Kick-off memo: rental FPV racing quadcopter

A firm that rents out racing drones by the afternoon wants a ready-to-fly FPV racing quadcopter of the 250 class, meaning 250 mm between diagonally opposite motors. Its customers are beginners, so every unit will crash weekly. We plan 2,000 a year at a factory cost of US$140 or less, without hand transmitter, goggles or recording camera.

**Must fit what the firm owns**
- Three-cell packs: 11.1 V, 1.5 Ah, 52 A lasting, 75 × 34 × 26 mm plus a 7 mm wire end, with XT60 sockets.
- 2.4 GHz hand transmitters and 5.8 GHz video goggles.
- A 100 g recording camera with its own 20 mm strap.
- Carrying cases with room for 260 mm width, 250 mm length and 170 mm height, propellers off.

**Flight**
- Static thrust of 18.4 N in all at full throttle.
- 0.08 h in the air at a mean draw of 160 W.
- At most 600 g ready to fly, without the recording camera.
- The pilot's view adjusts by hand from level to at least 20° up. The recording camera looks 25 to 35° up. Rotor vibration must not spoil either picture.

**Hard use**
- It survives a motor cut at 0.3 m, falling upright on its feet with the recording camera aboard.
- At least 15 mm stays free under the body, for landing on short grass.
- The firm's staff replace a broken arm with its motor at the field, in 20 minutes, with hand tools and no soldering.
- It lands on damp grass. It does not fly in rain.

Materials, processes and suppliers are open.

## Design

**What the fall and the throttle ask**

At the limits of the brief the craft weighs 600 + 100 = 700 g. A 0.3 m fall brings 0.7 × 9.81 × 0.3 = 2.06 J. The recording camera lies about 80 mm ahead of the middle and moves the balance point 11 mm forward, so each front leg takes about 0.6 J. The force then depends on how stiff the arm is, so arm and load are settled together.

Thrust is 18.4 / 4 = 4.6 N a rotor, 2.7 times the loaded weight in all.

**A long body with four short arms**

A cross with a 60 mm hub would leave about 95 mm of each arm free. A long body with arms at its corners leaves 69.5 mm from motor axis to outer screws, and (95 / 69.5)³ = 2.6 times the stiffness. The body also gives pack, boards and cameras a place in line.

The motors stand at x = ±98 and y = ±78, which makes the diagonal 250.5 mm. The arms sweep 17° toward the middle. Straight arms would put their inner posts at x = ±12, and a 5 mm post there would touch the sides of a 19 mm camera in the nose.

The pack lies on the top deck. Slung under the belly it would be the first thing to hit the ground, and the legs would have to lift the belly from 19.5 to over 41 mm. On top, a 5 mm foam pad, a 15 mm strap and a foam bumper on its front hold and protect it.

The craft is 219 mm long, so the case leaves 31 mm. The video antenna therefore stands up behind the pack instead of trailing aft.

**Rotor, motor and pack**

Propellers of 127 mm pass the recording camera's plate with nearly 9 mm to spare. At 152 mm they would strike it.

At 4.6 N a 127 mm disc needs 56 W ideally. At a figure of merit of 0.6 and 20,500 rpm that is 93 W / 2,147 rad/s = 0.043 N m. A bought 2205 outrunner of 2,300 rpm/V gives 0.047 N m at 12 A and 0.064 N m at 16 A. The propeller sits directly on the bell. Back EMF is 20,500 / 2,300 = 8.9 V, which leaves 2.2 V for losses.

Each motor draws about 11 A, so the pack gives 44 A of its 52 A. Clockwise rotors have left-hand threads, so running tightens their nuts.

**An arm that bends and comes back**

The arm is 4 mm carbon-fibre epoxy laminate. At about 20 mm mean width and 50 GPa, its stiffness at the leg is 3 × 50,000 × 107 / 65.3³ = 58 N/mm. The fall then loads each front leg with √(2 × 58 × 600) = 264 N, say 270 N.

The weakest section is the root: 22 mm less two 3.2 mm holes, with a section modulus of 41.6 mm³. At 600 MPa it breaks at 600 × 41.6 / 65.3 = 382 N, the notch effect of the holes not counted. Aluminium 6061-T6 of the same thickness would stay bent from 276 × 41.6 / 65.3 = 176 N. Glass-filled nylon has about a seventh of the stiffness.

The purchase order names the stock: carbon-fibre epoxy laminate, 3K twill, of 50 GPa and 600 MPa. It goes before the parts list, which files plates and arms under phenolic laminate: at about 125 MPa that would break at 80 N.

**Arms that plug in**

A one-piece frame plate would be scrapped with its first broken arm. Here each arm is separate, and one arm, shell, leg and foot serve all four corners. That saves moulds and spares, and serves the cost aim.

Each arm carries its own speed controller in a trough underneath. A single four-channel board in the body would save plugs, but one burnt channel would cost the whole board and twelve solder joints. An XT30 and a small signal plug join each arm to the power board.

The controller is taped to the arm with heat-conducting tape. Propeller wash enters through a vent in the arm and leaves by four slots in the trough, which also let water out. The controllers are lacquered against damp.

**Body and boards**

Two 1.5 mm carbon plates stand 20 mm apart: 16 mm posts plus the 4 mm arm at the roots, and 20 mm posts at nose and tail. Moulded walls close the sides.

The power board covers the floor on a 0.3 mm polyester film, because carbon conducts. The arm posts pass through it in 5.6 mm holes and stand on the plate, so the arms' loads do not pass through the board. The flight controller sits above it on nylon posts with rubber rings.

**Two cameras on one floating deck**

Bolted to the top deck, both cameras would take the rotors' 342 Hz directly. They share a small deck on four silicone balls instead. A pin through each ball carries a clip 7 mm across under a 6.5 mm hole, so a crash cannot easily tear the deck off.

The recording camera lies on foam on a plate that leans back 29°. The pilot's camera hangs in a ring below the deck and tilts about a squeezed M2 screw, between stops at 0 and 25°. At 25° its lowest corner comes level with the belly.

**Processes for 2,000 a year**

Plates and arms are routed from flat sheet, which needs no tooling for each shape. Moulded carbon shells or die castings would not earn back their tools at the cost aim.

Walls, shells, legs and camera mounts are injection moulded in glass-filled nylon, with draft on the deep faces and mostly thin walls. The feet are moulded in TPE. Foam is die-cut. Motors, propellers, radios, posts and plugs are bought.

Brass sleeves carry the motor screws' clamp through the plastic, which would otherwise creep and let them loosen.

**Wiring, assembly and repair**

The power board arrives with its main lead and four arm feeds soldered on. Board, posts and walls go onto the bottom plate. Arms wired on the bench follow, each held by its own inner screw. The top deck comes next, with all of the video link but the antenna on it. A throttle plug does not fit the video supply socket beside its own, so pack voltage cannot reach a throttle input.

A leg comes off from below with two screws. An arm needs the deck lifted: fourteen screws, the main lead's grommet, the two receiver aerials and the video supply plug, then the arm's own screw and two plugs.

**Check against the brief**

- Class: met, 250.5 mm.
- Case: met, about 230 × 219 × 148 mm.
- Mass: 510 g is an estimate from racers of this class, and the parts as drawn come nearer 540 g. Both are under 600 g; to be weighed.
- Thrust of 18.4 N: not shown. The lasting torque is 9% above a need that rests on a guessed figure of merit, and the propeller needs a thrust coefficient of 0.124, high for two blades of 5 × 3. To be tested; if it falls short, propeller and motor must change.
- Flight time: 16.65 Wh × 0.8 / 160 W = 0.083 h; to be tested.
- Packs: met, the wire end stops over 2 mm short of the antenna's nut. Strap: met, 20 mm in 22.5 mm slots. The radios match the bands; to be tested with the firm's sets.
- View: met, 0 to 25°. Recording camera: met, 29°. Picture quality: to be tested.
- Fall: not shown. The arm's 382 N against 270 N is a factor of 1.41, which the notch effect can use up; the root must be widened unless bending tests of drilled laminate clear it. The plates, post joints, leg cups and camera mounts in the same path are not proved; to be tested.
- Ground clearance: met, 17.7 mm under the screw heads.
- Arm change: no soldering, met. The 20 minutes are to be tested.
- Damp grass: to be tested. Only the speed controllers are lacquered; the other boards must be too.
- Cost: not costed; a priced parts list has to be set against the US$140. Flat routed sheet, simple moulds, common arm parts and bought motors serve it.

Weak spots that stay open:
- With about 40 g at its tip and 48 N/mm at the motor axis, the arm's first mode is near 174 Hz, or about 10,500 rpm. That is close to hover speed, so propellers and motors must be balanced and the mode moved. A 5 mm arm would bring it to about 243 Hz, or 14,600 rpm, with the fall worked out anew.
- At full throttle the speed controllers carry 11 A of the 12 A they can bear lastingly, so their cooling in still air is to be tested. If they overheat, larger ones must go in.

One I do not accept is an arm without a fuse. The pack's connector is the only disconnect, and a feed crushed against the carbon in a crash could set wires or pack alight. So each arm has a 15 A fuse, soldered to the plus contact of its XT30 plug and glued to the plug's back, and it is replaced with the arm. At full throttle it carries 11 / 15 = 73% of its rating. Whether it safely breaks the pack's short-circuit current is to be tested before release. The short feeds from the power board to the XT30 sockets lie ahead of the fuses and stay unprotected, inside the walls. So does the main lead, which its grommet keeps off the edge of the carbon deck. Both need a main fuse at the XT60 plug, which isn't in the model yet.

design.py (build123d, millimetres) builds the pieces and their assembly, and ends with product, the parts list, where each made piece names the folder of its shop programs. Its other words: bodies: what moves as one, the first standing still; joins: how the copies of a body hold; joints: a tree, each at 0 in the pose drawn; holds_by: the pair that keeps a setting, or hand, or load; stops: copies that meet at the end of a range; cables: drawn only; order: each copy with the way it comes from, and how far; show: about six seconds of the product at work; yearly: how many are made in a year; spec: the ratings, loads, sizes and flows of such a product; drives: what moves each axis; tools: tool points with their payload; balances: it walks, flies, swims or balances. Part 1 of 2:

FILE: design.py
"""FPV racing quadcopter. The nose points to -y, the craft's left side to +x."""

import math

from build123d import *


# ---------------------------------------------------------------- layout
MOTOR_X, MOTOR_Y = 98, 78
ARM_SWEEP = 17
# front right, front left, rear left, rear right: side, end, turning (1 is anticlockwise), angles of blades, bell and nut
ROTORS = [("front right", -1, -1, 1, -39, 13, -57), ("front left", 1, -1, -1, 48, 19, -96),
          ("rear left", 1, 1, 1, -48, 56, -97), ("rear right", -1, 1, -1, 68, 48, -107)]

PLATE_T, ARM_T = 1.5, 4  # stock thicknesses of carbon-fibre laminate
FILM_T, POWER_BOARD_T = 0.3, 1.2
POST_D, ARM_POST_H = 5, 16
POST_HOLE = 5.6  # the posts pass through the power board and stand on the bottom plate
DAMPER_H = 7.5
BELLY_Z = 19.5
FLOOR_Z = BELLY_Z + PLATE_T
BAY_Z = FLOOR_Z + FILM_T + POWER_BOARD_T
ARM_Z = FLOOR_Z + ARM_POST_H
DECK_Z = ARM_Z + ARM_T
DECK_TOP = DECK_Z + PLATE_T
CAMERA_DECK_Z = DECK_TOP + DAMPER_H
CAMERA_DECK_TOP = CAMERA_DECK_Z + PLATE_T
BODY_POST_H = DECK_Z - FLOOR_Z

M3_HOLE, M2_HOLE = 3.2, 2.2
SMALL_SCREW_HOLE, SMALL_PILOT = 2.4, 1.9  # for 2.2 mm thread-forming screws in glass-filled nylon
DRAFT = 0.6

# ---------------------------------------------------------------- arm: u runs outward from the motor's axis, w across
ROOT_U, ROOT_W, INNER_U = -69.5, 7.5, -86
ROOT_SCREWS = [(ROOT_U, -ROOT_W), (ROOT_U, ROOT_W), (INNER_U, 0)]
PILOT_HOLE = 6  # the inner screw holds its arm without the deck, and its head pilots the deck
ARM_EDGE = [(17, 4.5, 12), (11.5, 13, 12), (2.5, 17.3, 1.5), (-9, 14, 8), (-17.5, 8.3, 8), (-40, 9.6, 4), (-44, 11, 4), (-70.5, 11, 4), (-90.3, 4, 3)]
MOTOR_CROSS = (16, 19)  # the standard cross of four M3 on a 22 mm motor
MOTOR_HOLES = [(MOTOR_CROSS[k % 2] / 2, 45 + 90 * k) for k in range(4)]
CLIP_HOLE = 7.5
WIRE_SLOT_U, WIRE_SLOT, SLOT_CHAMFER = -18.3, (4.6, 8), 0.6
LEAD_WAY, LEAD_BEND, LEAD_SLEEVE_T = [(-11.5, 2.2), (-16, 2.2), (-19.5, -5.2), (-22.4, -5.2)], 4, 0.25  # the motor's sleeved leads: u, and height over the arm
VENT_U, VENT = -50, (8.5, 2.2)

# ---------------------------------------------------------------- body
BODY_HALF, WAIST_Y = 25, 38.5
SLEEVE_R, SLEEVE_BORE, WALL_T = 4.2, 5.6, 1.8
STEP_PLAY = 0.2  # the arms bear on their posts and clear the wall
NOSE_Y, NOSE_HALF = -104.5, 30
TAIL_HALF, DECK_TAIL_Y, BELLY_TAIL_Y = 17.5, 108, 95
NOSE_POST, TAIL_POST = (26, -86), (13.5, 79)
WALL_SCREW = (21.7, 7)
STACK_PITCH = 30.5  # the standard board stack
BOARD_END_Y = 70.5
STRAP_W, STRAP_T, STRAP_Y = 15, 1.2, -1.5
SLOT_W = 2.5
LEAD_Y, LEAD_WINDOW = -48, (17, 9.5)  # passes an XT60 plug
ANTENNA_Y, SMA_HOLE = 53, 6.5  # RP-SMA bulkhead, 1/4-36
AERIAL = (12, 92)
TAIL_BOARD_Y, TAIL_BOARD, TAIL_TAB, TAIL_PLAY = 86, (20, 1.6), 8, 0.4
BUTTON_Y, BUTTON_WINDOW = 78.5, (13, 8)  # a finger sets the video channel here
USB_Y, USB_NOTCH = -3, (12, 9.8)  # passes a micro-USB plug

# ---------------------------------------------------------------- arm shell, leg, foot
SHELL_WALL, SHELL_END_U, SHELL_DEPTH = 1.2, -22, (5.7, 7)
SHELL_ROOT_U = ROOT_U + SLEEVE_R + 0.2
NECK_U, NECK_HALF, NECK_DEPTH = -15.3, 5.2, 3.4
SEAT_T, LIMITER_D = 1.5, 4.5  # brass sleeves carry the motor screws' clamp through the plastic seats
WAY_W = 6  # the wires' way between the wall's sleeves
OUTLETS_U, OUTLET = (-31, -36, -41, -51), (9, 2)  # let cooling air and water out of the shell, away from the feed's lands
CUP_R, CUP_DEPTH, CUP_WALL, CUP_FLOOR = 15, 5.3, 1.3, 1.8
LEG_U, LEG_W, LEG_T = -4.2, (19, 13), (3.5, 3)
LEG_WINDOWS, LEG_WINDOW = (25.8, 19.2), (3, 5)
FOOT_H, FOOT_W, FOOT_T, FOOT_SOLE = 12, 14.6, 6, 3.5
TENON_W, TENON_T = (10, 8.4), (2.9, 2.7)
CATCH_Z, CATCH_D, PIP_H = 7, 3, 0.6  # two pips in the foot catch in a hole of the tenon

# ---------------------------------------------------------------- nose
DAMPERS = [(20, -98), (10, -62.5)]
DAMPER_D, DAMPER_HOLE, DAMPER_BORE, DAMPER_LIP = 12.5, 6.5, 3.6, (9.8, 1.4)
PIN_HEAD, PIN_NECK, PIN_STEM, PIN_TIP, PIN_L = (9.2, 1.5), 3.5, 3.2, 4.2, 16.8  # tight in the damper's upper neck, free in its lower one
PIN_TRAVEL, CLIP_GROOVE, CLIP_D, CLIP_T = 1, 3.2, 7, 0.6  # an E-clip DIN 6799, wider than the deck's hole, ties the camera deck on
PACK_NOTCH = (19, -55.5)  # keeps the camera deck's edge from the battery, and uncovers the front arms' inner screws
ACTION_SLOT, ACTION_SLOTS_Y = (22.5, 2.2), (-88.6, -71.4)  # for the action camera's 20 mm strap
HANGER_SCREWS, HANGER_PEG = [(8, -102), (13, -78)], (14.3, -70.6)
PEG_D, HANGER_T, HANGER_BOSS, HANGER_BAR_Y = 2, 1.5, (4.6, 5.5), -91
PIVOT_Y, PIVOT_Z = -90.5, 44.5  # behind the front dampers, where a straight key passes between the decks
KNUCKLE_R, KNUCKLE_W, LUG_T, STOP_RIB = 2.6, 4, (2.4, 4.2), (1.3, 1.4)  # the rib's thickness, and its lower edge over the pivot
INSERT, WAVE_WASHER = (3, 3), (5, 0.5)  # M2: the screw needs no spanner, and the washer keeps its squeeze as the nylon settles
KEY_BAR = (15, 3, 1.5)
TILT_RANGE = 25
LENS_Z, LENS_THREAD, LENS_HEAD, LENS_SHANK = 33, 12, (16.2, 3.5), 13  # M12 x 0.5 board lens
LOCK_RING, FOCUS_GAP = (16, 1.5), 0.5  # the lock ring clamps the camera and keeps its focus
RING_Y, RING_R, RING_T = -97.2, 9.3, 3.5
CAMERA_CASE, CAMERA_NOSE = (19, 11), (15, 8)
CAMERA_SOCKET, CAMERA_SOCKET_V = (6, 3, 2.5), 3
LEAN, LEAN_FOOT_Y = 29, -75.5
CAMERA_PLATE, APRON = (53, 33.6), (42, 5)
PLATE_SCREW = (22, 22.5)
PLATE_TAB, TAB_SLOT_X, TAB_SLOT = (4, 2.2), 18.5, (6.6, 2.9)  # the tabs pass through the camera deck, outside the hanger's rails
CAMERA_PAD, CAMERA_PAD_V = (31.5, 27.8, 3), 5.8  # it stands 1.35 over the heads of the plate's screws
CHEVRONS, CHEVRON = (12, 20.2, 28.4), (12, 4.4, 3.4)
BRACKET_SCREW_Y, BRACKET_BOSS = -66.5, (7, 8.5)

# ---------------------------------------------------------------- bought motor 2205, heights from the arm's top
BELL_D = 27.9
BASE_FLOOR, BASE_RIM, BASE_GAP, BASE_RIM_R, SPOKE_W, BASE_HUB_R = 3.8, 5.6, 4.2, 12.7, 6.6, 6.6
TUBE_D, TUBE_TOP, SHOULDER_D = 9, 13.5, 10.6
STATOR_D, STATOR_H, STATOR_Z, TEETH = 22, 5, 7.5, 12
POLES, MAGNET, AIR_GAP = 14, (4, 6), 0.3
FLUX_Z, FLUX_H, FLUX_BORE = 6.1, 8.7, 26.3
MAGNET_Z = STATOR_Z + (STATOR_H - MAGNET[1]) / 2
CAP_Z = MAGNET_Z + MAGNET[1]
CAP_BORE, CAP_ROOF, CAP_HUB_D = 24.3, 16.3, 7
CAP_SLOPE = [(BELL_D / 2, 15.8), (12.6, 16.9), (7.5, 19.4), (5.6, 19.6)]
VENTS, VENT_D, VENT_R = 6, 6.6, 9.3
PROP_Z, STUD_D, STUD_H, STUD_PITCH, STUD_THREAD = 21, 5, 11.5, 0.8, 7  # M5 propeller stud
SHAFT_D, SHAFT_Z, SHAFT_CLIP, SHAFT_PLAY = 3, -2, (6, 0.6), 0.04
NUT_H, NUT_D, NUT_FLANGE, NUT_THREAD, NUT_DRILL, TOMMY = 14.5, 8.4, (9.4, 0.8), 6.2, 7.5, (2.4, 10.9)

# ---------------------------------------------------------------- bought propeller 5 x 3
HUB_D, HUB_H, HUB_BORE, PROP_PITCH = 11.5, 6.5, 5.1, 76
# radius, leading edge ahead of the axis, its height, width in plan, thickness
BLADE = [(4, 2.9, 4.7, 5.8, 2.2), (9, 3.6, 5.5, 8, 2), (16, 4.6, 6.1, 11, 1.7), (24, 5.2, 6.5, 12.8, 1.5), (32, 5.3, 6.7, 13.2, 1.3), (41, 5, 6.7, 12.6, 1.15),
         (49, 4.4, 6.6, 11.3, 1), (55, 3.7, 6.5, 9.7, 0.9), (59.5, 2.8, 6.4, 7.8, 0.8), (62.2, 1.6, 6.2, 5.4, 0.7), (63.5, 0.2, 6.1, 2.4, 0.5)]
# a Clark Y section: share of the chord from the nose, and of the thickness over and under the chord line
AEROFOIL = [(0, 0, 0), (0.04, 0.36, 0.22), (0.16, 0.67, 0.26), (0.36, 0.79, 0.21), (0.64, 0.61, 0.12), (1, 0, 0)]
NOSE_LAND, TRAILING_EDGE = 0.1, 0.25
BLADE_DROP = (0.58, 5.7)  # the root is flatter than the pitch: slope and drop at most

# ---------------------------------------------------------------- battery, plugs, antenna
BATTERY, BATTERY_Y, BATTERY_END = (34, 75, 26), -36, 7
BATTERY_PAD, BUMPER = (27, 68, 5), (31, 23, 5)  # the bumper cushions the cells' ends in a nose-first crash
BATTERY_Z = DECK_TOP + BATTERY_PAD[2]
BATTERY_TOP = BATTERY_Z + BATTERY[2]
XT60, XT60_PINS, SHEATH_L = (15.6, 8.1), 7.2, 9  # XT60 connector
XT30, XT30_PINS, XT30_BODY, XT30_NOSE = (10.2, 5.2), 5, (6, 9.5), 5.5  # XT30 connector in each arm's feed
FUSE, FUSE_X = (3.1, 6.1), 1.5  # sleeved, on the plus contact at the plug's back; set inward so that its wire passes under the arm
SOCKET_TILT, PLUG_LEAN = 12, 29
MAIN_D, FEED_D, PHASE_D, SIGNAL_D = 3.5, 2, 1.3, 1.2  # wires, over their insulation
STEM_D, STEM_BEND, STEM_RAKE, STEM_UPPER = 4, 80, 13, 43.5
DOME = (36, 17)

# ---------------------------------------------------------------- boards
ESC_U, ESC_HALF, ESC_T, ESC_TAPE_T = (-62, -26), (8.6, 6.7), 1.0, 0.8
ESC_TAPE_W, ESC_TAPES = 12, [(-36, 18), (-58.5, 6)]  # middle and length; the arm's vent stays open between them
ESC_PHASE_PADS = [(-28, -4.2), (-28, 0), (-28, 4.2)]
ESC_POWER_PADS, ESC_SIGNAL_PAD = [(-59.6, -2), (-59.6, 2)], (-57, 6.6)
CONTROLLER, CONTROLLER_T, STACK_POST_H, RUBBER_RING = 36, 1.6, 9, (3, 1.5, 1.25)
STACK_TAPPED, STACK_STUD = 7.5, 6
CONTROLLER_Z = BAY_Z + STACK_POST_H + RUBBER_RING[2]
MAIN_PADS = [(-4.5, -47), (4.5, -47)]
FEED_PADS, FEED_JOINT = [(19.6, 38.5), (14.2, 38.5)], (19.75, 25, 34.5)  # the XT30 stands on edge, taped to the wall so that it can't rattle
STACK_SOCKET, THROTTLE_SOCKET, VIDEO_SOCKET, TAIL_PADS_V = (0, -28), (10, 27), (0, 25), 2.4
CONTROLLER_SOCKETS = [(0, -14.6), (-5.5, 14.6), (5.5, 14.6)]  # stack, receiver, tail
VTX, VTX_Y, VTX_TAPE = (20, 24, 5), 71, (18, 14)  # it hangs under the top deck, beside its antenna socket
RECEIVER, RECEIVER_Y, TAPE_T = (11, 22, 4), 44, 1

UP = (Align.CENTER, Align.CENTER, Align.MIN)
DOWN = (Align.CENTER, Align.CENTER, Align.MAX)


# ================================================================ helpers
def polar(radius, angle):
    return radius * math.cos(math.radians(angle)), radius * math.sin(math.radians(angle))


def drill_point(d, angle=140):
    return d / 2 / math.tan(math.radians(angle / 2))


def on_body(u, w):
    """A point of the rear left arm, in the body's x and y."""
    c, s = polar(1, ARM_SWEEP)
    return MOTOR_X + u * c - w * s, MOTOR_Y + u * s + w * c


def both_sides(*points):
    return [(side * x, y) for x, y in points for side in (-1, 1)]


def four_corners(*points):
    return [(side * x, end * y) for _, side, end, *_ in ROTORS for x, y in points]


def outline(corners):
    """A face through corners (x, y) or (x, y, radius)."""
    with BuildSketch() as sketch:
        Polygon(*[c[:2] for c in corners], align=None)
        for x, y, radius in (c for c in corners if len(c) == 3):
            fillet(sketch.vertices().sort_by_distance((x, y))[0], radius)
    face = sketch.face()
    return face if face.normal_at().Z > 0 else -face


def inset_corners(corners, by):
    """The same anticlockwise outline, smaller all round."""
    moved = []
    for before, corner, after in zip(corners[-1:] + corners, corners, corners[1:] + corners[:1]):
        a, b = ((Vector(q[:2]) - Vector(p[:2])).normalized() for p, q in ((before, corner), (corner, after)))
        at = Vector(corner[:2]) + Vector(0, 0, 1).cross(a + b) * (by / (1 + a.dot(b)))
        moved.append((at.X, at.Y, *(r - math.copysign(by, a.cross(b).Z) for r in corner[2:])))
    return moved


def drafted(corners, height, draft=DRAFT):
    """A prism from z = 0 that narrows with its draft."""
    far = inset_corners(corners, abs(height) * math.tan(math.radians(draft)))
    return Solid.make_loft([outline(corners).outer_wire(), Pos(Z=height) * outline(far).outer_wire()], ruled=True)


def about_y(half):
    """The corners of an outline whose +x half is given."""
    return half + [(-c[0], *c[1:]) for c in reversed(half) if c[0]]


def about_x(half):
    """The corners of an outline whose +y half is given."""
    return half + [(c[0], -c[1], *c[2:]) for c in reversed(half) if c[1]]


def to_front(corners):
    return [(c[0], -c[1], *c[2:]) for c in reversed(corners)]


def lathed(corners):
    """The half section (radius, height) of a round piece."""
    return Plane.XZ * outline(corners)


def bent_slot(half, drop, width):
    """A chevron with its apex on the origin."""
    high = width / 2 * math.hypot(half, drop) / half
    return outline(about_y([(0, high, 1.5), (half, high - drop, 1.2), (half, -high - drop, 1.2), (0, -high, 1.5)])[:-1] + [(-half, high - drop, 1.2)])


OUTER_POSTS, INNER_POSTS = four_corners(*[on_body(*p) for p in ROOT_SCREWS[:2]]), four_corners(on_body(*ROOT_SCREWS[2]))
ARM_POSTS = OUTER_POSTS + INNER_POSTS
BODY_POSTS = both_sides(NOSE_POST, TAIL_POST)
STACK_POSTS = four_corners((STACK_PITCH / 2, STACK_PITCH / 2))
FLARE = [(BODY_HALF, WAIST_Y, 3), (*on_body(ROOT_U + SLEEVE_R, -ROOT_W - 3), 4)]
ROOT_CORNER = (*on_body(ROOT_U + SLEEVE_R, ROOT_W + SLEEVE_R), 4)
NOSE_EDGE = [(22, NOSE_Y, 3), (NOSE_HALF, -97, 3), (NOSE_HALF, -77, 6)]
BODY_EDGE = [*to_front(FLARE), *FLARE, ROOT_CORNER, (TAIL_HALF, 76, 3)]
BOARD_EDGE = [*FLARE, (ROOT_CORNER[0], BOARD_END_Y, 4)]
PLATE_FOOT = Pos(0, LEAN_FOOT_Y, CAMERA_DECK_TOP + PLATE_T * math.sin(math.radians(LEAN))) * Rot(90 - LEAN, 0, 0) * Pos(0, 0, -PLATE_T)


# ================================================================ carbon plates
def make_bottom_plate():
    with BuildPart() as plate:
        with BuildSketch():
            add(outline(about_y([*NOSE_EDGE, *BODY_EDGE, (TAIL_HALF, BELLY_TAIL_Y, 6)])))
            add(outline(about_y([(15.5, -98, 2), (15.5, -73, 2)])), mode=Mode.SUBTRACT)  # room for the camera to tilt
            with Locations((0, -32), (0, 0), (0, 32)):  # lightening windows
                RectangleRounded(18, 22, 4, mode=Mode.SUBTRACT)
            with Locations((0, TAIL_BOARD_Y)):
                SlotCenterToCenter(TAIL_TAB + 0.2, TAIL_BOARD[1] + TAIL_PLAY, mode=Mode.SUBTRACT)
        extrude(amount=PLATE_T)
        with Locations(*ARM_POSTS, *BODY_POSTS, *STACK_POSTS):
            Hole(M3_HOLE / 2)
        with Locations(*both_sides(WALL_SCREW)):
            Hole(SMALL_SCREW_HOLE / 2)
    return plate.part


def make_top_deck():
    notch = [(0, -72.5), (12.5, -72.5, 3), (12.5, NOSE_Y, 2)]
    tail = [(TAIL_HALF, DECK_TAIL_Y - 5, 3), (TAIL_HALF - 6, DECK_TAIL_Y, 3)]
    with BuildPart() as deck:
        with BuildSketch():
            add(outline(about_y([*notch, *NOSE_EDGE, *BODY_EDGE, *tail])))
            for x, y, length in ((BATTERY[0] / 2 + STRAP_T / 2, STRAP_Y, STRAP_W + 4), (16.5, 28, 29), (15.5, -23, 17), (AERIAL[0], AERIAL[1] + 3, 14)):
                with Locations(*both_sides((x, y))):
                    SlotOverall(length, SLOT_W, rotation=90, mode=Mode.SUBTRACT)
            with Locations((0, -20), (0, 22)):  # lightening windows
                RectangleRounded(14, 20, 4, mode=Mode.SUBTRACT)
            with Locations((0, LEAD_Y)):
                RectangleRounded(*LEAD_WINDOW, 2, mode=Mode.SUBTRACT)
            with Locations((0, BUTTON_Y)):
                RectangleRounded(*BUTTON_WINDOW, 3, mode=Mode.SUBTRACT)
            with Locations((0, TAIL_BOARD_Y)):
                SlotCenterToCenter(TAIL_TAB + 0.2, TAIL_BOARD[1] + TAIL_PLAY, mode=Mode.SUBTRACT)
        extrude(amount=PLATE_T)
        with Locations(*OUTER_POSTS, *BODY_POSTS):
            Hole(M3_HOLE / 2)
        with Locations(*INNER_POSTS):
            Hole(PILOT_HOLE / 2)
        with Locations(*both_sides(WALL_SCREW)):
            Hole(SMALL_SCREW_HOLE / 2)
        with Locations(*both_sides(*DAMPERS)):
            Hole(DAMPER_HOLE / 2)
        with Locations((0, ANTENNA_Y)):
            Hole(SMA_HOLE / 2)
    return deck.part


def wire_slot(face):
    return face.inner_wires().sort_by_distance((WIRE_SLOT_U, 0))[0]


def make_arm():
    with BuildPart() as arm:
        with BuildSketch():
            add(outline(about_x(ARM_EDGE)))
            with Locations((WIRE_SLOT_U, 0)):
                RectangleRounded(*WIRE_SLOT, 1.5, mode=Mode.SUBTRACT)
            with Locations((VENT_U, 0)):
                SlotOverall(*VENT, mode=Mode.SUBTRACT)
        extrude(amount=ARM_T)
        chamfer([edge for face in arm.faces().filter_by(Axis.Z) for edge in wire_slot(face).edges()], SLOT_CHAMFER)
        Hole(CLIP_HOLE / 2)
        with Locations(*ROOT_SCREWS, *[polar(*hole) for hole in MOTOR_HOLES]):
            Hole(M3_HOLE / 2)
    return arm.part


def make_camera_deck():
    front = [(7, -105.3, 10), (16, -109, 6), (22.5, -109, 5), (27.3, -102.5, 6), (27.3, -93.5, 3), (24, -89.5, 3), (24, -83, 6), (25, -78, 6)]
    rear = [(25, -46, 3), (PACK_NOTCH[0], -39, 1.3), (*PACK_NOTCH, 1.5)]
    with BuildPart() as deck:
        with BuildSketch():
            add(outline(about_y(front + rear)))
            with Locations(*[(0, y) for y in ACTION_SLOTS_Y]):
                SlotOverall(*ACTION_SLOT, mode=Mode.SUBTRACT)
            with Locations(*both_sides((TAB_SLOT_X, LEAN_FOOT_Y + 0.2))):
                RectangleRounded(*TAB_SLOT, 1.1, mode=Mode.SUBTRACT)
        extrude(amount=PLATE_T)
        with Locations(*both_sides(*DAMPERS)):
            Hole(DAMPER_HOLE / 2)
        with Locations(*both_sides(*HANGER_SCREWS, (PLATE_SCREW[0], BRACKET_SCREW_Y))):
            Hole(SMALL_SCREW_HOLE / 2)
        with Locations(*both_sides(HANGER_PEG)):
            Hole(M2_HOLE / 2)
    return deck.part


def make_camera_plate():
    (width, height), (apron_w, apron_h), (tab_w, tab_h) = CAMERA_PLATE, APRON, PLATE_TAB
    tab = [(apron_w / 2 - tab_w, 0, 1), (apron_w / 2 - tab_w, -tab_h, 0.8), (apron_w / 2, -tab_h, 0.8)]
    with BuildPart() as plate:
        with BuildSketch():
            add(outline(about_y([*tab, (apron_w / 2, apron_h, 1.2), (width / 2, apron_h, 2), (width / 2, height, 2)])))
            with Locations(*[(0, v) for v in CHEVRONS]):
                add(bent_slot(*CHEVRON), mode=Mode.SUBTRACT)
            with Locations((0, 3.1)):
                SlotOverall(*ACTION_SLOT, mode=Mode.SUBTRACT)
        extrude(amount=PLATE_T)
        with Locations(*both_sides(PLATE_SCREW)):
            Hole(M3_HOLE / 2)
    return plate.part


# ================================================================ sheet goods
def make_camera_pad():
    width, height, thick = CAMERA_PAD
    with BuildPart() as pad:
        with BuildSketch():
            with Locations((0, CAMERA_PAD_V + height / 2)):
                RectangleRounded(width, height, 1.5)
            with Locations(*[(0, v) for v in CHEVRONS]):
                add(bent_slot(*CHEVRON), mode=Mode.SUBTRACT)
        extrude(amount=thick)
    return pad.part


def make_battery_pad():
    with BuildPart() as pad:
        with BuildSketch():
            RectangleRounded(*BATTERY_PAD[:2], 4)
        extrude(amount=BATTERY_PAD[2])
    return pad.part


def make_battery_bumper():
    with BuildPart() as bumper:
        with BuildSketch():
            RectangleRounded(*BUMPER[:2], 2)
        extrude(amount=BUMPER[2])
    return bumper.part


def bay_sheet(thickness):
    """A sheet that covers the floor of the body."""
    with BuildPart() as sheet:
        extrude(outline(about_y([*to_front(BOARD_EDGE), *BOARD_EDGE])), thickness)
        with Locations(*ARM_POSTS):
            Hole(POST_HOLE / 2)
        with Locations(*STACK_POSTS):
            Hole(M3_HOLE / 2)
        with Locations(*both_sides(WALL_SCREW)):
            Hole(SMALL_SCREW_HOLE / 2)
    return sheet.part


def make_insulator():
    # keeps the distribution board off the conductive carbon
    return bay_sheet(FILM_T)


# ================================================================ circuit boards
def make_power_board():
    return bay_sheet(POWER_BOARD_T)


def make_flight_controller():
    with BuildPart() as board:
        with BuildSketch():
            RectangleRounded(CONTROLLER, CONTROLLER, 2.5)
        extrude(amount=CONTROLLER_T)
        with Locations(*STACK_POSTS):
            Hole(M3_HOLE / 2)
    return board.part


ESC_EDGE = about_x([(ESC_U[1], ESC_HALF[1], 1), (-40, 7.5), (-45, ESC_HALF[0]), (ESC_U[0], ESC_HALF[0], 1)])


def make_speed_controller():
    with BuildPart() as board:
        extrude(outline(ESC_EDGE), ESC_T)
    return board.part


def make_tail_board():
    half, tab = TAIL_BOARD[0] / 2, TAIL_TAB / 2
    edge = [(tab, -PLATE_T), (tab, 0, 0.5), (half, 0), (half, BODY_POST_H - TAIL_PLAY), (tab, BODY_POST_H - TAIL_PLAY, 0.5), (tab, BODY_POST_H + PLATE_T)]
    with BuildPart() as board:
        extrude(outline(about_y(edge)), TAIL_BOARD[1])
    return board.part


# ================================================================ mouldings
def wall_plan():
    """The left wall seen from above: a waist, two flares, and a sleeve round each outer post."""
    out, back = ROOT_U + SLEEVE_R, ROOT_U - SLEEVE_R
    inner, (boss_x, boss_y) = BODY_HALF - WALL_T, WALL_SCREW
    end = [*FLARE, ROOT_CORNER, (*on_body(back, ROOT_W + SLEEVE_R), 4), (*on_body(back, ROOT_W - SLEEVE_R), 4), (*on_body(out - WALL_T, ROOT_W - SLEEVE_R), 1),
           (*on_body(out - WALL_T, SLEEVE_R - ROOT_W), 1), (*on_body(back, SLEEVE_R - ROOT_W), 4), (*on_body(back, -11.6), 0.5), (inner, WAIST_Y + 0.9, 4)]
    boss = [(inner, boss_y + 2.4, 0.6), (boss_x - 2.3, boss_y + 2.4, 1.4), (boss_x - 2.3, boss_y - 2.4, 1.4), (inner, boss_y - 2.4, 0.6)]
    return [*end, *boss, *to_front(end)]


def wall_step(end):
    """What an arm takes off the top of the wall."""
    corners = [on_body(u, w) for u, w in ((-58, -20), (-72, -20), (-72, -10.8), (-80, -8), (-80, 20), (-58, 20))]
    return outline([(x, end * y) for x, y in corners])


def wire_way(end):
    corners = [on_body(u, w) for u, w in about_x([(-60, WAY_W / 2), (-70, WAY_W / 2)])]
    return outline([(x, end * y) for x, y in corners])


def usb_notch():
    return outline(about_y([(USB_NOTCH[0] / 2, -USB_NOTCH[1], 2), (USB_NOTCH[0] / 2 + 0.2, 0)]))


WALL_H, SLEEVE_H = DECK_Z - BAY_Z, ARM_Z - BAY_Z
WALL_SLEEVES = [(x, end * y) for x, y in (on_body(*p) for p in ROOT_SCREWS[:2]) for end in (-1, 1)]


def side_wall(usb):
    with BuildPart() as wall:
        add(drafted(wall_plan(), WALL_H))
        for end in (-1, 1):
            extrude(Pos(Z=WALL_H) * wall_step(end), -ARM_T - STEP_PLAY, taper=1, mode=Mode.SUBTRACT)
            extrude(Pos(Z=SLEEVE_H) * wire_way(end), -SHELL_DEPTH[1] - STEP_PLAY, taper=1, mode=Mode.SUBTRACT)
        with Locations(*WALL_SLEEVES):
            Cone(SLEEVE_BORE / 2 + 0.15, SLEEVE_BORE / 2, SLEEVE_H, align=UP, mode=Mode.SUBTRACT)
        with Locations(WALL_SCREW):  # pilot holes from both edges
            Cone(SMALL_PILOT / 2 + 0.05, SMALL_PILOT / 2 - 0.05, WALL_H / 2, align=UP, mode=Mode.SUBTRACT)
        with Locations((*WALL_SCREW, WALL_H)):
            Cone(SMALL_PILOT / 2 - 0.05, SMALL_PILOT / 2 + 0.05, WALL_H / 2, align=DOWN, mode=Mode.SUBTRACT)
        if usb:
            extrude(Plane.YZ.offset(BODY_HALF) * Pos(USB_Y, WALL_H) * usb_notch(), -WALL_T, mode=Mode.SUBTRACT)
    return wall.part


def make_left_wall():
    return side_wall(usb=True)


def make_right_wall():
    with BuildPart() as wall:
        add(mirror(side_wall(usb=False), Plane.YZ, mode=Mode.PRIVATE))
    return wall.part


def trough(inset):
    """The arm shell's box, or with an inset the room in it. It hangs from z = 0."""
    root = SHELL_ROOT_U - inset
    edge = [(SHELL_END_U - inset, 8.1 - inset, 2.4 - inset), (-40, 9.2 - inset, 4), (-44, 10.4 - inset, 4), (root, 10.4 - inset)]
    floor = [(SHELL_END_U, inset - SHELL_DEPTH[0]), (SHELL_ROOT_U + 4, inset - SHELL_DEPTH[1]), (root - 1, inset - SHELL_DEPTH[1]), (root - 1, 0), (SHELL_END_U, 0)]
    with BuildPart() as box:
        extrude(outline(about_x(edge)), -SHELL_DEPTH[1] - 1, taper=1.5)
        extrude(lathed(floor), 12, both=True, mode=Mode.INTERSECT)
    return box.part


def neck(inset):
    """The channel for the motor's wires."""
    with BuildPart() as channel:
        extrude(outline(about_x([(NECK_U - inset / 2, NECK_HALF - inset), (SHELL_END_U - 1 - inset, NECK_HALF - inset)])), inset - NECK_DEPTH, taper=1.5)
    return channel.part


def make_arm_shell():
    seat = about_x([(-2, 10.4, 1.5), (-8.8, 10.4, 3), (-12.2, NECK_HALF - 0.4, 1), (NECK_U - 0.4, NECK_HALF - 0.4)])  # inside the leg's cup
    with BuildPart() as shell:
        add(trough(0))
        add(neck(0))
        extrude(outline(seat), -SEAT_T)
        add(trough(SHELL_WALL), mode=Mode.SUBTRACT)
        add(neck(SHELL_WALL), mode=Mode.SUBTRACT)
        with Locations((SHELL_ROOT_U, 0, -SHELL_DEPTH[1])):  # a tongue in the wall's notch sets the arm's angle
            Box(4, WAY_W - 0.6, SHELL_WALL, align=UP)
        with BuildSketch():
            with Locations(*[(u, 0) for u in OUTLETS_U]):
                SlotOverall(*OUTLET, rotation=90)
        extrude(amount=-SHELL_DEPTH[1], mode=Mode.SUBTRACT)
        with Locations(*[polar(*hole) for hole in MOTOR_HOLES[1:3]]):
            Hole(LIMITER_D / 2)
    return shell.part


def cup(inset):
    floor = inset * CUP_FLOOR / CUP_WALL - CUP_DEPTH
    return lathed([(0, 0), (CUP_R - inset, 0), (CUP_R - 0.4 - inset, 0.6 * inset - 2.7, 3 - inset), (CUP_R - 4 - inset / 3, floor, 4 - inset), (0, floor)])


def taper(top, bottom):
    """A tapered bar about the leg's line; each end is (z, thickness, width)."""
    return Solid.make_loft([Pos(LEG_U, 0, z) * outline(about_x([(t / 2, w / 2, 0.6), (-t / 2, w / 2, 0.6)])).outer_wire() for z, t, w in (top, bottom)], ruled=True)


LEG_SCREWS = [polar(*hole) for hole in (MOTOR_HOLES[0], MOTOR_HOLES[3])]
LEG_WEB, LEG_PANEL = 2.4, [(5.6, -7.5, 1), (3.6, -23.5, 1)]
SCREW_POCKET = 6.2


def make_leg():
    ankle = FOOT_H - ARM_Z
    with BuildPart() as leg:
        revolve(cup(0), Axis.Z)
        add(taper((0.5 - CUP_DEPTH, LEG_T[0], LEG_W[0]), (ankle, LEG_T[1], LEG_W[1])))
        add(taper((1 - CUP_DEPTH, LEG_T[0] + 3, LEG_W[0]), (-1.5 - CUP_DEPTH, LEG_T[0] - 0.2, LEG_W[0] - 1)))  # haunch
        add(taper((ankle, TENON_T[0], TENON_W[0]), (FOOT_SOLE - ARM_Z, TENON_T[1], TENON_W[1])))
        revolve(cup(CUP_WALL), Axis.Z, mode=Mode.SUBTRACT)
        with BuildPart() as inside:  # screw bosses and a cross rib
            with Locations(*LEG_SCREWS):
                Cone(SCREW_POCKET / 2 + 1.1, SCREW_POCKET / 2 + 1, CUP_DEPTH, align=DOWN)
            with BuildSketch(Plane.XZ):
                Polygon((-1.1, 0), (-0.1, 0), (0, -CUP_DEPTH), (-1.2, -CUP_DEPTH), align=None)
            extrude(amount=CUP_R, both=True)
            revolve(cup(CUP_WALL / 2), Axis.Z, mode=Mode.INTERSECT)
        with Locations(*[(*p, -SEAT_T) for p in LEG_SCREWS]):
            Cone(SCREW_POCKET / 2 + 0.05, SCREW_POCKET / 2, CUP_DEPTH, align=DOWN, mode=Mode.SUBTRACT)
        with Locations(*LEG_SCREWS):
            Hole(LIMITER_D / 2)
        with Locations((-CUP_R, 0, 0)):  # the arm shell's seat passes here
            Box(7, 2 * NECK_HALF, SEAT_T + 0.1, align=DOWN, mode=Mode.SUBTRACT)
        for side in (-1, 1):
            extrude(Plane.YZ.offset(LEG_U + side * LEG_WEB / 2) * outline(about_y(LEG_PANEL)), side * 2, mode=Mode.SUBTRACT)
        with BuildSketch(Plane.YZ.offset(LEG_U)):
            with Locations(*[(0, z - ARM_Z) for z in LEG_WINDOWS]):
                SlotOverall(LEG_WINDOW[1], LEG_WINDOW[0], rotation=90)
            with Locations((0, CATCH_Z - ARM_Z)):
                Circle(CATCH_D / 2)
        extrude(amount=LEG_WEB, both=True, mode=Mode.SUBTRACT)
    return leg.part


FOOT_RECESS = (5, 6.5, 0.6)


def foot_socket():
    """A little under the leg's tenon, so that the foot grips."""
    with BuildPart() as socket:
        add(Pos(-LEG_U, 0) * taper((FOOT_H, TENON_T[0] - 0.15, TENON_W[0] - 0.15), (FOOT_SOLE, TENON_T[1] - 0.15, TENON_W[1] - 0.15)))
        with Locations(*[Pos(side * TENON_T[1] / 2, 0, CATCH_Z) * Rot(0, -90 * side, 0) for side in (-1, 1)]):
            Cone(CATCH_D / 2, CATCH_D / 2 - PIP_H, PIP_H, align=UP, mode=Mode.SUBTRACT)
    return socket.part


def make_foot():
    with BuildPart() as foot:
        extrude(Plane.YZ * outline(about_y([(FOOT_W / 2 - 0.6, 0, 6.6), (FOOT_W / 2, FOOT_H)])), FOOT_T / 2, both=True)
        chamfer([e for e in foot.edges().filter_by(Plane.YZ) if e.center().Z < FOOT_H - 0.1], 0.8)
        add(foot_socket(), mode=Mode.SUBTRACT)
        for side in (-1, 1):
            with BuildSketch(Plane.YZ.offset(side * FOOT_T / 2)):
                with Locations((0, FOOT_H / 2 + 0.3)):
                    RectangleRounded(*FOOT_RECESS[:2], 1.5)
            extrude(amount=-side * FOOT_RECESS[2], mode=Mode.SUBTRACT)
    return foot.part


PIN_Z = CAMERA_DECK_TOP + DAMPER_LIP[1]
CLIP_Z = DECK_Z - DAMPER_LIP[1] - PIN_TRAVEL - CLIP_T


def make_damper_pin():
    """It hangs from z = 0, through both decks."""
    (head_d, head_h), neck, stem, tip, groove = PIN_HEAD, DAMPER_BORE / 2 + 0.08, PIN_STEM / 2, PIN_TIP / 2, CLIP_GROOVE / 2
    low, high = CLIP_Z - PIN_Z, CLIP_Z - PIN_Z + CLIP_T + 0.05
    shank = [(neck, 0), (neck, -PIN_NECK), (stem, -PIN_NECK - 0.5), (stem, high + 0.8), (tip, high + 0.8), (tip, high), (groove, high), (groove, low), (tip, low), (tip, low - 1)]
    with BuildPart() as pin:
        revolve(lathed([(0, head_h), (head_d / 2, head_h - 0.1, 0.6), (head_d / 2, 0.05), *shank, (stem - 0.2, -PIN_L), (0, -PIN_L)]), Axis.Z)
    return pin.part


LUG_FACES = (-KNUCKLE_W / 2 - LUG_T[0], KNUCKLE_W / 2 + LUG_T[1])


def make_camera_hanger():
    """It hangs from z = 0, the camera deck's underside. The action camera's strap passes between its two rails."""
    pivot, r, (boss_d, boss_h), (rib_t, rib_z) = PIVOT_Z - CAMERA_DECK_Z, KNUCKLE_R, HANGER_BOSS, STOP_RIB
    rail, rib_y = ACTION_SLOT[0] / 2 + 0.5, PIVOT_Y - r - rib_t
    edge = [(10.7, -104.7, 2.4), (10.7, -98, 3), (16.4, -90.5, 3), (16.4, -68.5, 2.2), (rail, -68.5, 2.2), (rail, HANGER_BAR_Y, 2)]
    lug = outline([(rib_y, -1), (rib_y + 0.1, pivot + rib_z), (PIVOT_Y - r, pivot - r, 2.4), (PIVOT_Y + r, pivot - r, 2.5), (PIVOT_Y + r + 0.05, pivot + r - 1, 2),
                   (HANGER_BAR_Y, -HANGER_T - 0.5), (HANGER_BAR_Y, -1)])
    with BuildPart() as hanger:
        extrude(outline(about_y(edge)), -HANGER_T)
        with Locations(*both_sides(*HANGER_SCREWS)):
            Cone(boss_d / 2 - 0.08, boss_d / 2, boss_h, align=DOWN)
            Cone(SMALL_PILOT / 2 - 0.03, SMALL_PILOT / 2 + 0.03, boss_h, align=DOWN, mode=Mode.SUBTRACT)
        with Locations(*both_sides(HANGER_PEG)):
            Cylinder(PEG_D / 2, PLATE_T, align=UP)
        extrude(Plane.YZ.offset(LUG_FACES[0]) * lug, LUG_FACES[1] - LUG_FACES[0])
        with BuildSketch(Plane.YZ):  # the knuckle's room; the rib that is left ahead of it is the stop at level
            Polygon((PIVOT_Y - r, 0), (PIVOT_Y - r, pivot + rib_z), (rib_y, pivot + rib_z), (rib_y, pivot - r), (PIVOT_Y + 2 * r, pivot - r), (PIVOT_Y + 2 * r, 0), align=None)
        extrude(amount=KNUCKLE_W / 2, both=True, mode=Mode.SUBTRACT)
        with Locations((0, PIVOT_Y, pivot - r)):  # lead-in for the knuckle
            Box(KNUCKLE_W / math.sqrt(2) + 0.5, 10, KNUCKLE_W / math.sqrt(2) + 0.5, rotation=(0, 45, 0), mode=Mode.SUBTRACT)
        with Locations(Pos(LUG_FACES[1], PIVOT_Y, pivot) * Rot(0, 90, 0)):
            Hole(M2_HOLE / 2)
            Cylinder(INSERT[0] / 2, INSERT[1], align=DOWN, mode=Mode.SUBTRACT)
    return hanger.part


def make_camera_ring():
    """About the lens's axis, z forward; its neck stands toward +y, and reaches back to the knuckle and the key bar."""
    rise, back, r, (bar_w, bar_l, bar_t) = PIVOT_Z - LENS_Z, PIVOT_Y - RING_Y, KNUCKLE_R, KEY_BAR
    c, s = polar(1, TILT_RANGE)
    front, rear, under, key = RING_T / 2, -RING_T / 2, CAMERA_NOSE[0] / 2 + 0.2, CAMERA_CASE[0] / 2 + 0.05
    case_z, bar_z = rear - CAMERA_NOSE[1] + 0.2, -back - r - 0.6

    def stop(z):
        """A point of the face that meets the hanger at full tilt."""
        return rise + (CAMERA_DECK_Z - HANGER_T - PIVOT_Z - s * (z + back)) / c, z

    neck = [(under, front), stop(front), stop(rear + 0.65), (rise - 1, rear), (rise + 0.1, r - back), (rise + r + 0.8, r - back), (rise + r - 0.7, -back - r, 2.2),
            (key + bar_t, -back - r), (key + bar_t, bar_z), (key, bar_z), (key, case_z), (under, case_z)]
    bar = [outline([(key, bar_z - less), (key + bar_t - less, bar_z - less), (key + bar_t - less, bar_z - bar_l + less), (key, bar_z - bar_l + less)]) for less in (0, 0.15)]
    with BuildPart() as ring:
        Cylinder(RING_R, RING_T)
        extrude(Plane.YZ * outline(neck), KNUCKLE_W / 2, both=True)
        for side in (-1, 1):
            extrude(Plane.YZ * bar[0], side * KNUCKLE_W / 2)
            loft([Plane.YZ.offset(side * KNUCKLE_W / 2) * bar[0], Plane.YZ.offset(side * bar_w / 2) * bar[1]])
        Cylinder(LENS_THREAD / 2 + 0.1, RING_T, mode=Mode.SUBTRACT)
        with Locations((0, rise, -back)):
            Cylinder(M2_HOLE / 2, KNUCKLE_W, rotation=(0, 90, 0), mode=Mode.SUBTRACT)
    return ring.part


BRACKET_FOOT, BRACKET_HEEL, BRACKET_DRILL, BRACKET_WEB = (4.4, 7), 6, 5.5, 2
BRACKET_STAND = (PLATE_FOOT * Pos(0, PLATE_SCREW[1])).inverse() * Pos(0, BRACKET_SCREW_Y, CAMERA_DECK_TOP)


def make_plate_bracket():
    """Its boss lies behind the plate's screw, z along that screw; its foot stands on the camera deck."""
    (boss_d, boss_l), (foot_d, foot_h) = BRACKET_BOSS, BRACKET_FOOT
    toe, heel = ((BRACKET_STAND * Pos(0, y)).position for y in (-foot_d / 2 - 0.5, foot_d / 2 + BRACKET_HEEL))
    with BuildPart() as bracket:
        extrude(Plane.YZ * outline([(toe.Y, toe.Z), (APRON[1] + 2 - PLATE_SCREW[1], 0), (0, 0), (0, 1 - boss_l), (heel.Y, heel.Z)]), BRACKET_WEB / 2, both=True)
        Cylinder(boss_d / 2, boss_l, align=DOWN)
        Cylinder(1.5, boss_l, align=DOWN, mode=Mode.SUBTRACT)  # M3
        with Locations(BRACKET_STAND):
            Cylinder(foot_d / 2, foot_h, align=UP)
            Cylinder(SMALL_PILOT / 2, BRACKET_DRILL, align=UP, mode=Mode.SUBTRACT)
        with Locations(BRACKET_STAND * Pos(Z=BRACKET_DRILL)):
            Cone(SMALL_PILOT / 2, 0, drill_point(SMALL_PILOT, 118), align=UP, mode=Mode.SUBTRACT)
    return bracket.part


# ================================================================ bought propellers
def blade_edges(row, hand):
    """Leading and trailing edge of a blade's section, as (y, z) of their middles."""
    radius, ahead, high, width, _ = row
    drop = min(width * min(PROP_PITCH / (2 * math.pi * radius), BLADE_DROP[0]), BLADE_DROP[1])
    return (hand * ahead, high), (hand * (ahead - width), high - drop)


def blade_section(row, hand):
    """A cambered aerofoil with a round nose and a thin trailing edge."""
    (y0, z0), (y1, z1) = blade_edges(row, hand)
    x, body = row[0], row[4] - (NOSE_LAND + TRAILING_EDGE) / 2

    def skin(side, column):
        points = [Vector(x, y0 + (y1 - y0) * t, z0 + (z1 - z0) * t + side * ((NOSE_LAND * (1 - t) + TRAILING_EDGE * t) / 2 + body * k[column])) for t, *k in AEROFOIL]
        return Edge.make_spline(points, parameters=[math.sqrt(t) for t, *_ in AEROFOIL])

    ends = [Edge.make_line((x, y, z - land / 2), (x, y, z + land / 2)) for y, z, land in ((y0, z0, NOSE_LAND), (y1, z1, TRAILING_EDGE))]
    return Face(Wire([skin(1, 0), ends[1], skin(-1, 1), ends[0]]))


def propeller(hand):
    with BuildPart() as blade:
        loft([blade_section(row, hand) for row in BLADE])
    with BuildPart() as prop:
        Cylinder(HUB_D / 2, HUB_H, align=UP)
        with PolarLocations(0, 2):
            add(blade.part)
        Hole(HUB_BORE / 2)
    return prop.part


def make_anticlockwise_propeller():
    return propeller(1)


def make_clockwise_propeller():
    return propeller(-1)


# ================================================================ bought motor
WINDOW_R = 1.6


def base_window():
    """One of the four openings between the base's spokes, about +x."""
    side = SPOKE_W / 2 * math.sqrt(2)
    reach = BELL_D / 2 + 4
    return outline(about_x([(BASE_HUB_R, BASE_HUB_R - side, WINDOW_R), (reach, reach - side)]))


def make_motor_base():
    """With its bearings."""
    r, tube, bore = BELL_D / 2, TUBE_D / 2, (SHAFT_D + SHAFT_PLAY) / 2
    section = [(bore, 0), (r - 0.3, 0), (r, 0.3), (r, BASE_RIM), (BASE_RIM_R, BASE_RIM), (BASE_RIM_R, BASE_FLOOR), (SHOULDER_D / 2, BASE_FLOOR),
               (SHOULDER_D / 2, STATOR_Z), (tube, STATOR_Z), (tube, TUBE_TOP), (bore, TUBE_TOP)]
    with BuildPart() as base:
        revolve(lathed(section), Axis.Z)
        for k in range(4):
            extrude(Rot(Z=90 * k) * base_window(), BASE_GAP, mode=Mode.SUBTRACT)
        with Locations(*[polar(*hole) for hole in MOTOR_HOLES]):
            Hole(1.5)  # M3
    return base.part


def make_bell_cap():
    """With its shaft and the clip under the base."""
    spigot, stud, top, shaft = FLUX_BORE / 2, STUD_D / 2, PROP_Z + STUD_H, SHAFT_D / 2
    seat_r, rim_z, clip_r, clip_z = CAP_SLOPE[-1][0], FLUX_Z + FLUX_H, SHAFT_CLIP[0] / 2, -SHAFT_PLAY - SHAFT_CLIP[1]
    outside = [(spigot, CAP_Z), (spigot, rim_z), (BELL_D / 2, rim_z), *CAP_SLOPE, (seat_r, PROP_Z), (stud, PROP_Z), (stud, top - 0.5), (stud - 0.5, top), (0, top)]
    spindle = [(0, SHAFT_Z), (shaft, SHAFT_Z), (shaft, clip_z), (clip_r, clip_z), (clip_r, -SHAFT_PLAY), (shaft, -SHAFT_PLAY), (shaft, TUBE_TOP), (CAP_HUB_D / 2, TUBE_TOP), (CAP_HUB_D / 2, CAP_ROOF)]
    with BuildPart() as cap:
        revolve(lathed([*outside, *spindle, (CAP_BORE / 2, CAP_ROOF), (CAP_BORE / 2, CAP_Z)]), Axis.Z)
        with Locations((0, 0, CAP_ROOF)):
            with PolarLocations(VENT_R, VENTS):
                Cylinder(VENT_D / 2, PROP_Z - CAP_ROOF, align=UP, mode=Mode.SUBTRACT)
    return cap.part


def make_flux_ring():
    """With its magnets."""
    out, bore = BELL_D / 2, FLUX_BORE / 2
    with BuildPart() as ring:
        revolve(lathed([(bore, 0), (out - 0.2, 0), (out, 0.2), (out, FLUX_H), (bore, FLUX_H)]), Axis.Z)
        with BuildSketch(Plane.XY.offset(MAGNET_Z - FLUX_Z)):
            with PolarLocations(bore - 1, POLES):
                Rectangle(3, MAGNET[0])
            Circle(STATOR_D / 2 + AIR_GAP, mode=Mode.SUBTRACT)
        extrude(amount=MAGNET[1])
    return ring.part


NUT_TAP_DRILL = STUD_D - STUD_PITCH
NUT_PROFILE = [(NUT_FLANGE[0] / 2, 0), (NUT_FLANGE[0] / 2, NUT_FLANGE[1]), (NUT_D / 2, NUT_FLANGE[1] + 0.5), (3.9, 7, 20), (2.8, 12.6, 3), (1, NUT_H)]


def make_propeller_nut():
    bore = [(0, NUT_DRILL + drill_point(NUT_TAP_DRILL)), (NUT_TAP_DRILL / 2, NUT_DRILL), (NUT_TAP_DRILL / 2, NUT_THREAD), (STUD_D / 2, NUT_THREAD), (STUD_D / 2, 0)]
    with BuildPart() as nut:
        revolve(lathed([*bore, *NUT_PROFILE, (0, NUT_H)]), Axis.Z)
        with Locations((0, 0, TOMMY[1])):
            Cylinder(TOMMY[0] / 2, NUT_D, rotation=(0, 90, 0), mode=Mode.SUBTRACT)
    return nut.part


# ================================================================ bought parts
def sleeve(outside, bore, height):
    with BuildPart() as part:
        Cylinder(outside / 2, height, align=UP)
        Hole(bore / 2)
    return part.part


def hexagon(across, height, bore):
    with BuildPart() as part:
        with BuildSketch():
            RegularPolygon(across / 2, 6, major_radius=False)
        extrude(amount=height)
        if bore:
            Hole(bore / 2)
    return part.part


def block(width, length, height, radius=1):
    with BuildPart() as part:
        with BuildSketch():
            RectangleRounded(width, length, radius)
        extrude(amount=height)
    return part.part


def make_stator_core():
    with BuildPart() as core:
        with BuildSketch():
            Circle(STATOR_D / 2)
            Circle(STATOR_D / 2 - 0.7, mode=Mode.SUBTRACT)
            with PolarLocations(STATOR_D / 2, TEETH, 180 / TEETH):
                Rectangle(3, 1.3, mode=Mode.SUBTRACT)
            with PolarLocations(8.1, TEETH):
                Rectangle(5, 1.5)
            Circle(6)
            Circle(TUBE_D / 2 + 0.02, mode=Mode.SUBTRACT)
        extrude(amount=STATOR_H)
    return core.part


def make_winding():
    with BuildPart() as coil:
        with BuildSketch(Plane.YZ.offset(6.3)):
            with Locations((0, STATOR_H / 2)):
                RectangleRounded(3.1, STATOR_H + 3.4, 1.4)
                Rectangle(1.5, STATOR_H, mode=Mode.SUBTRACT)
        extrude(amount=3.7)
    with BuildPart() as winding:
        with PolarLocations(0, TEETH):
            add(coil.part)
        with Locations((0, 0, -1.4)):  # the links from coil to coil
            add(sleeve(14, 12, 1))
    return winding.part


def make_lead_sleeve():
    """Shrunk over the motor's three leads, where they pass the arm's slot."""
    with BuildPart() as tube:
        with BuildLine(Plane.XZ):
            FilletPolyline(*LEAD_WAY, radius=LEAD_BEND)
        with BuildSketch(Plane.YZ.offset(LEAD_WAY[0][0])):
            with Locations((0, LEAD_WAY[0][1])):
                SlotCenterToCenter(2 * PHASE_D, PHASE_D + 2 * LEAD_SLEEVE_T)
                SlotCenterToCenter(2 * PHASE_D, PHASE_D, mode=Mode.SUBTRACT)
        sweep()
    return tube.part


def make_e_clip():
    with BuildPart() as clip:
        add(sleeve(CLIP_D, CLIP_GROOVE, CLIP_T))
        extrude(outline(about_x([(0, 1.35), (1.4, 1.35), (3.6, 2.1)])), CLIP_T, mode=Mode.SUBTRACT)
    return clip.part


def screw(d, length, head, key=0, point=0.35):
    """head: its half section; key: across the flats of the socket, or a cross recess if none."""
    top = head[-1][1]
    with BuildPart() as part:
        revolve(lathed([(0, -length), (d / 2 - min(point, d / 2 - 0.25), -length), (d / 2, point - length), (d / 2, 0), *head, (0, top)]), Axis.Z)
        with BuildSketch(Plane.XY.offset(top)):
            if key:
                RegularPolygon(key / 2, 6, major_radius=False)
            else:
                Rectangle(d, d / 4)
                Rectangle(d / 4, d)
        extrude(amount=-0.65 * top if top else -1.2, mode=Mode.SUBTRACT)
    return part.part


def button_screw(length):
    return screw(3, length, [(2.85, 0), (2.85, 0.3), (2.3, 1.1, 2), (1.3, 1.65)], 2)

def tapping_screw(d, length, head_d, head_h):
    return screw(d, length, [(head_d / 2, 0), (head_d / 2, head_h, head_h / 2)], point=0.8 * d)


def cap_screw(d, length, head_d, key):
    return screw(d, length, [(head_d / 2, 0), (head_d / 2, d, d / 10)], key, 0.12 * d)


def make_insert():
    with BuildPart() as insert:
        Cylinder(INSERT[0] / 2, INSERT[1], align=DOWN)
        Hole(1)
    return insert.part


def make_stack_post():
    with BuildPart() as post:
        add(hexagon(5.5, STACK_POST_H, 0))
        Cylinder(1.5, STACK_POST_H + STACK_STUD, align=UP)
        Cylinder(1.5, STACK_TAPPED, align=UP, mode=Mode.SUBTRACT)
    return post.part


def make_rubber_ring():
    bore, cord, squeezed = RUBBER_RING
    with BuildPart() as ring:
        Torus((bore + cord) / 2, cord / 2)
    return ring.part


def make_damper():
    neck_r, bore_r, (lip_d, lip_h), mid = DAMPER_HOLE / 2, DAMPER_BORE / 2, DAMPER_LIP, DAMPER_H / 2
    half = [(bore_r, mid + PLATE_T + lip_h), (lip_d / 2, mid + PLATE_T + lip_h, 0.6), (lip_d / 2, mid + PLATE_T), (neck_r, mid + PLATE_T), (neck_r, mid), (DAMPER_D / 2, mid, 2.6)]
    room = [(DAMPER_D / 2 - 1.3, mid - 1.3, 1.8), (bore_r, mid - 1.3)]
    with BuildPart() as damper:
        revolve(lathed([*half, *to_front(half), *to_front(room), *room]), Axis.Z)
    return damper.part


def make_camera():
    """z runs forward from the face that the ring bears on."""
    (case, depth), (nose_d, nose_l) = CAMERA_CASE, CAMERA_NOSE
    with BuildPart() as camera:
        Cylinder(nose_d / 2, nose_l, align=DOWN)
        with Locations((0, 0, -nose_l - depth)):
            add(block(case, case, depth, 2))
        with Locations((0, CAMERA_SOCKET_V, -nose_l - depth)):  # socket for the camera lead
            Box(*CAMERA_SOCKET, align=DOWN)
        Cylinder(LENS_THREAD / 2, nose_l, align=DOWN, mode=Mode.SUBTRACT)
    return camera.part


def make_lens():
    r, length = LENS_HEAD[0] / 2, LENS_HEAD[1]
    front = [(r, 0), (r, length, 0.5), (r - 1.2, length), (r - 1.4, length - 0.6), (3, length - 0.6), (1.5, length - 0.2), (0, length - 0.1)]
    with BuildPart() as lens:
        revolve(lathed([(0, -LENS_SHANK), (LENS_THREAD / 2, -LENS_SHANK), (LENS_THREAD / 2, 0), *front]), Axis.Z)
    return lens.part


def make_battery():
    width, length, height = BATTERY
    with BuildPart() as pack:
        with BuildSketch(Plane.XZ):
            with Locations((0, height / 2)):
                RectangleRounded(width, height, 2.5)
        extrude(amount=-length)
        extrude(pack.faces().sort_by(Axis.Y)[-1], BATTERY_END, taper=14)
        chamfer(pack.faces().sort_by(Axis.Y)[0].edges(), 1)
        with Locations(*[(side * width / 2, length / 2, height * k / 3) for side in (-1, 1) for k in (1, 2)]):  # the seams between the cells
            Box(0.8, length - 6, 0.8, rotation=(0, 45, 0), mode=Mode.SUBTRACT)
    return pack.part


def keyed(size, inset=0.0):
    """The section of an XT connector, with two cut corners as its key."""
    w, t = size[0] / 2 - inset, size[1] / 2 - inset
    return outline(about_x([(w, t, 0.6), (0.75 * t - w, t, 0.6), (-w, 0.4 * t, 0.6)]))


XT60_CONTACTS, XT30_CONTACTS = both_sides((XT60_PINS / 2, 0)), both_sides((XT30_PINS / 2, 0))
XT60_FACES = [(0, side * XT60[1] / 2) for side in (-1, 1)]


def make_supply_socket():
    with BuildPart() as socket:
        extrude(keyed(XT60), 8)
        extrude(keyed(XT60, 0.9), 15.5)
        with Locations(*[(*p, 15.5) for p in XT60_CONTACTS]):
            Hole(1.9, 7)
        with Locations(*[(*p, 15.5) for p in XT60_FACES]):  # a groove between the poles
            Box(2.2, 4.6, 7.5, align=DOWN, mode=Mode.SUBTRACT)
        with Locations(*[(*p, z) for p in XT60_FACES for z in (2, 4, 6)]):  # finger grips
            Box(8, 0.8, 1, mode=Mode.SUBTRACT)
    return socket.part


def make_main_plug():
    with BuildPart() as plug:
        extrude(keyed(XT60), 16)
        extrude(Pos(Z=8) * keyed(XT60, 0.8), 8, mode=Mode.SUBTRACT)
        with Locations(*[(*p, 8) for p in XT60_CONTACTS]):
            Cylinder(1.75, 7, align=UP)
        with Locations(*[(*p, 4) for p in XT60_FACES]):  # finger grips
            Box(8, 0.8, 5, mode=Mode.SUBTRACT)
    return plug.part


def make_feed_socket():
    with BuildPart() as socket:
        extrude(keyed(XT30), XT30_BODY[0])
        extrude(keyed(XT30, 0.7), XT30_BODY[0] + XT30_NOSE)
        with Locations(*[(*p, XT30_BODY[0] + XT30_NOSE) for p in XT30_CONTACTS]):
            Hole(1, XT30_NOSE)
    return socket.part


def make_feed_plug():
    """z = 0 is its mouth."""
    with BuildPart() as plug:
        extrude(keyed(XT30), XT30_BODY[1])
        extrude(keyed(XT30, 0.65), XT30_NOSE + 0.2, mode=Mode.SUBTRACT)
        with Locations(*[(*p, XT30_NOSE + 0.2) for p in XT30_CONTACTS]):
            Cylinder(1, XT30_NOSE - 0.5, align=DOWN)
    return plug.part


def make_sheath():
    with BuildPart() as sheath:
        extrude(keyed(XT60), -SHEATH_L, taper=4)
        with Locations(*[(*p, -z) for p in XT60_FACES for z in (2.5, 4.5, 6.5)]):
            Box(8, 1.6, 0.8, mode=Mode.SUBTRACT)
    return sheath.part


def make_balance_plug():
    with BuildPart() as plug:  # JST XH, four pins at 2.5 mm
        Box(12.3, 4.1, 7.5, align=UP)
        with Locations((0, 0, 7.5)):
            with GridLocations(2.5, 0, 4, 1):
                Box(1, 1, 5, align=DOWN, mode=Mode.SUBTRACT)
    return plug.part


GROMMET_LIP, TIE_W, TIE_T = (1.3, 1), 2.5, 1


def both_leads(by=0.0):
    """The room of the main lead's two cores, side by side."""
    with BuildSketch() as sketch:
        SlotCenterToCenter(MAIN_D, MAIN_D + 2 * by)
    return sketch.face()


def make_grommet():
    # keeps the main lead off the carbon's edge
    (width, length), (lip, lip_t) = LEAD_WINDOW, GROMMET_LIP
    with BuildPart() as grommet:
        add(block(width, length, PLATE_T, 2))
        with Locations((0, 0, -lip_t), (0, 0, PLATE_T)):
            add(block(width + 2 * lip, length + 2 * lip, lip_t, 2 + lip))
        extrude(both_leads(0.2), PLATE_T + lip_t, both=True, mode=Mode.SUBTRACT)
    return grommet.part


def make_cable_tie():
    # drawn tight on the main lead under the grommet, it takes a pull off the solder
    with BuildPart() as tie:
        extrude(both_leads(TIE_T), -TIE_W)
        with Locations((0, MAIN_D / 2 + 2, 0)):
            Box(4.5, 3.6, 4, align=DOWN)
        extrude(both_leads(), -TIE_W, mode=Mode.SUBTRACT)
    return tie.part


SOCKET_AT = Pos(0, STRAP_Y - STRAP_W / 2 + 0.3, BATTERY_TOP + SHEATH_L * math.sin(math.radians(SOCKET_TILT)) + 3.35) * Rot(90 - SOCKET_TILT, 0, 0)
STRAP_TOP = (SOCKET_AT * Pos(0, XT60[1] / 2)).position.Z
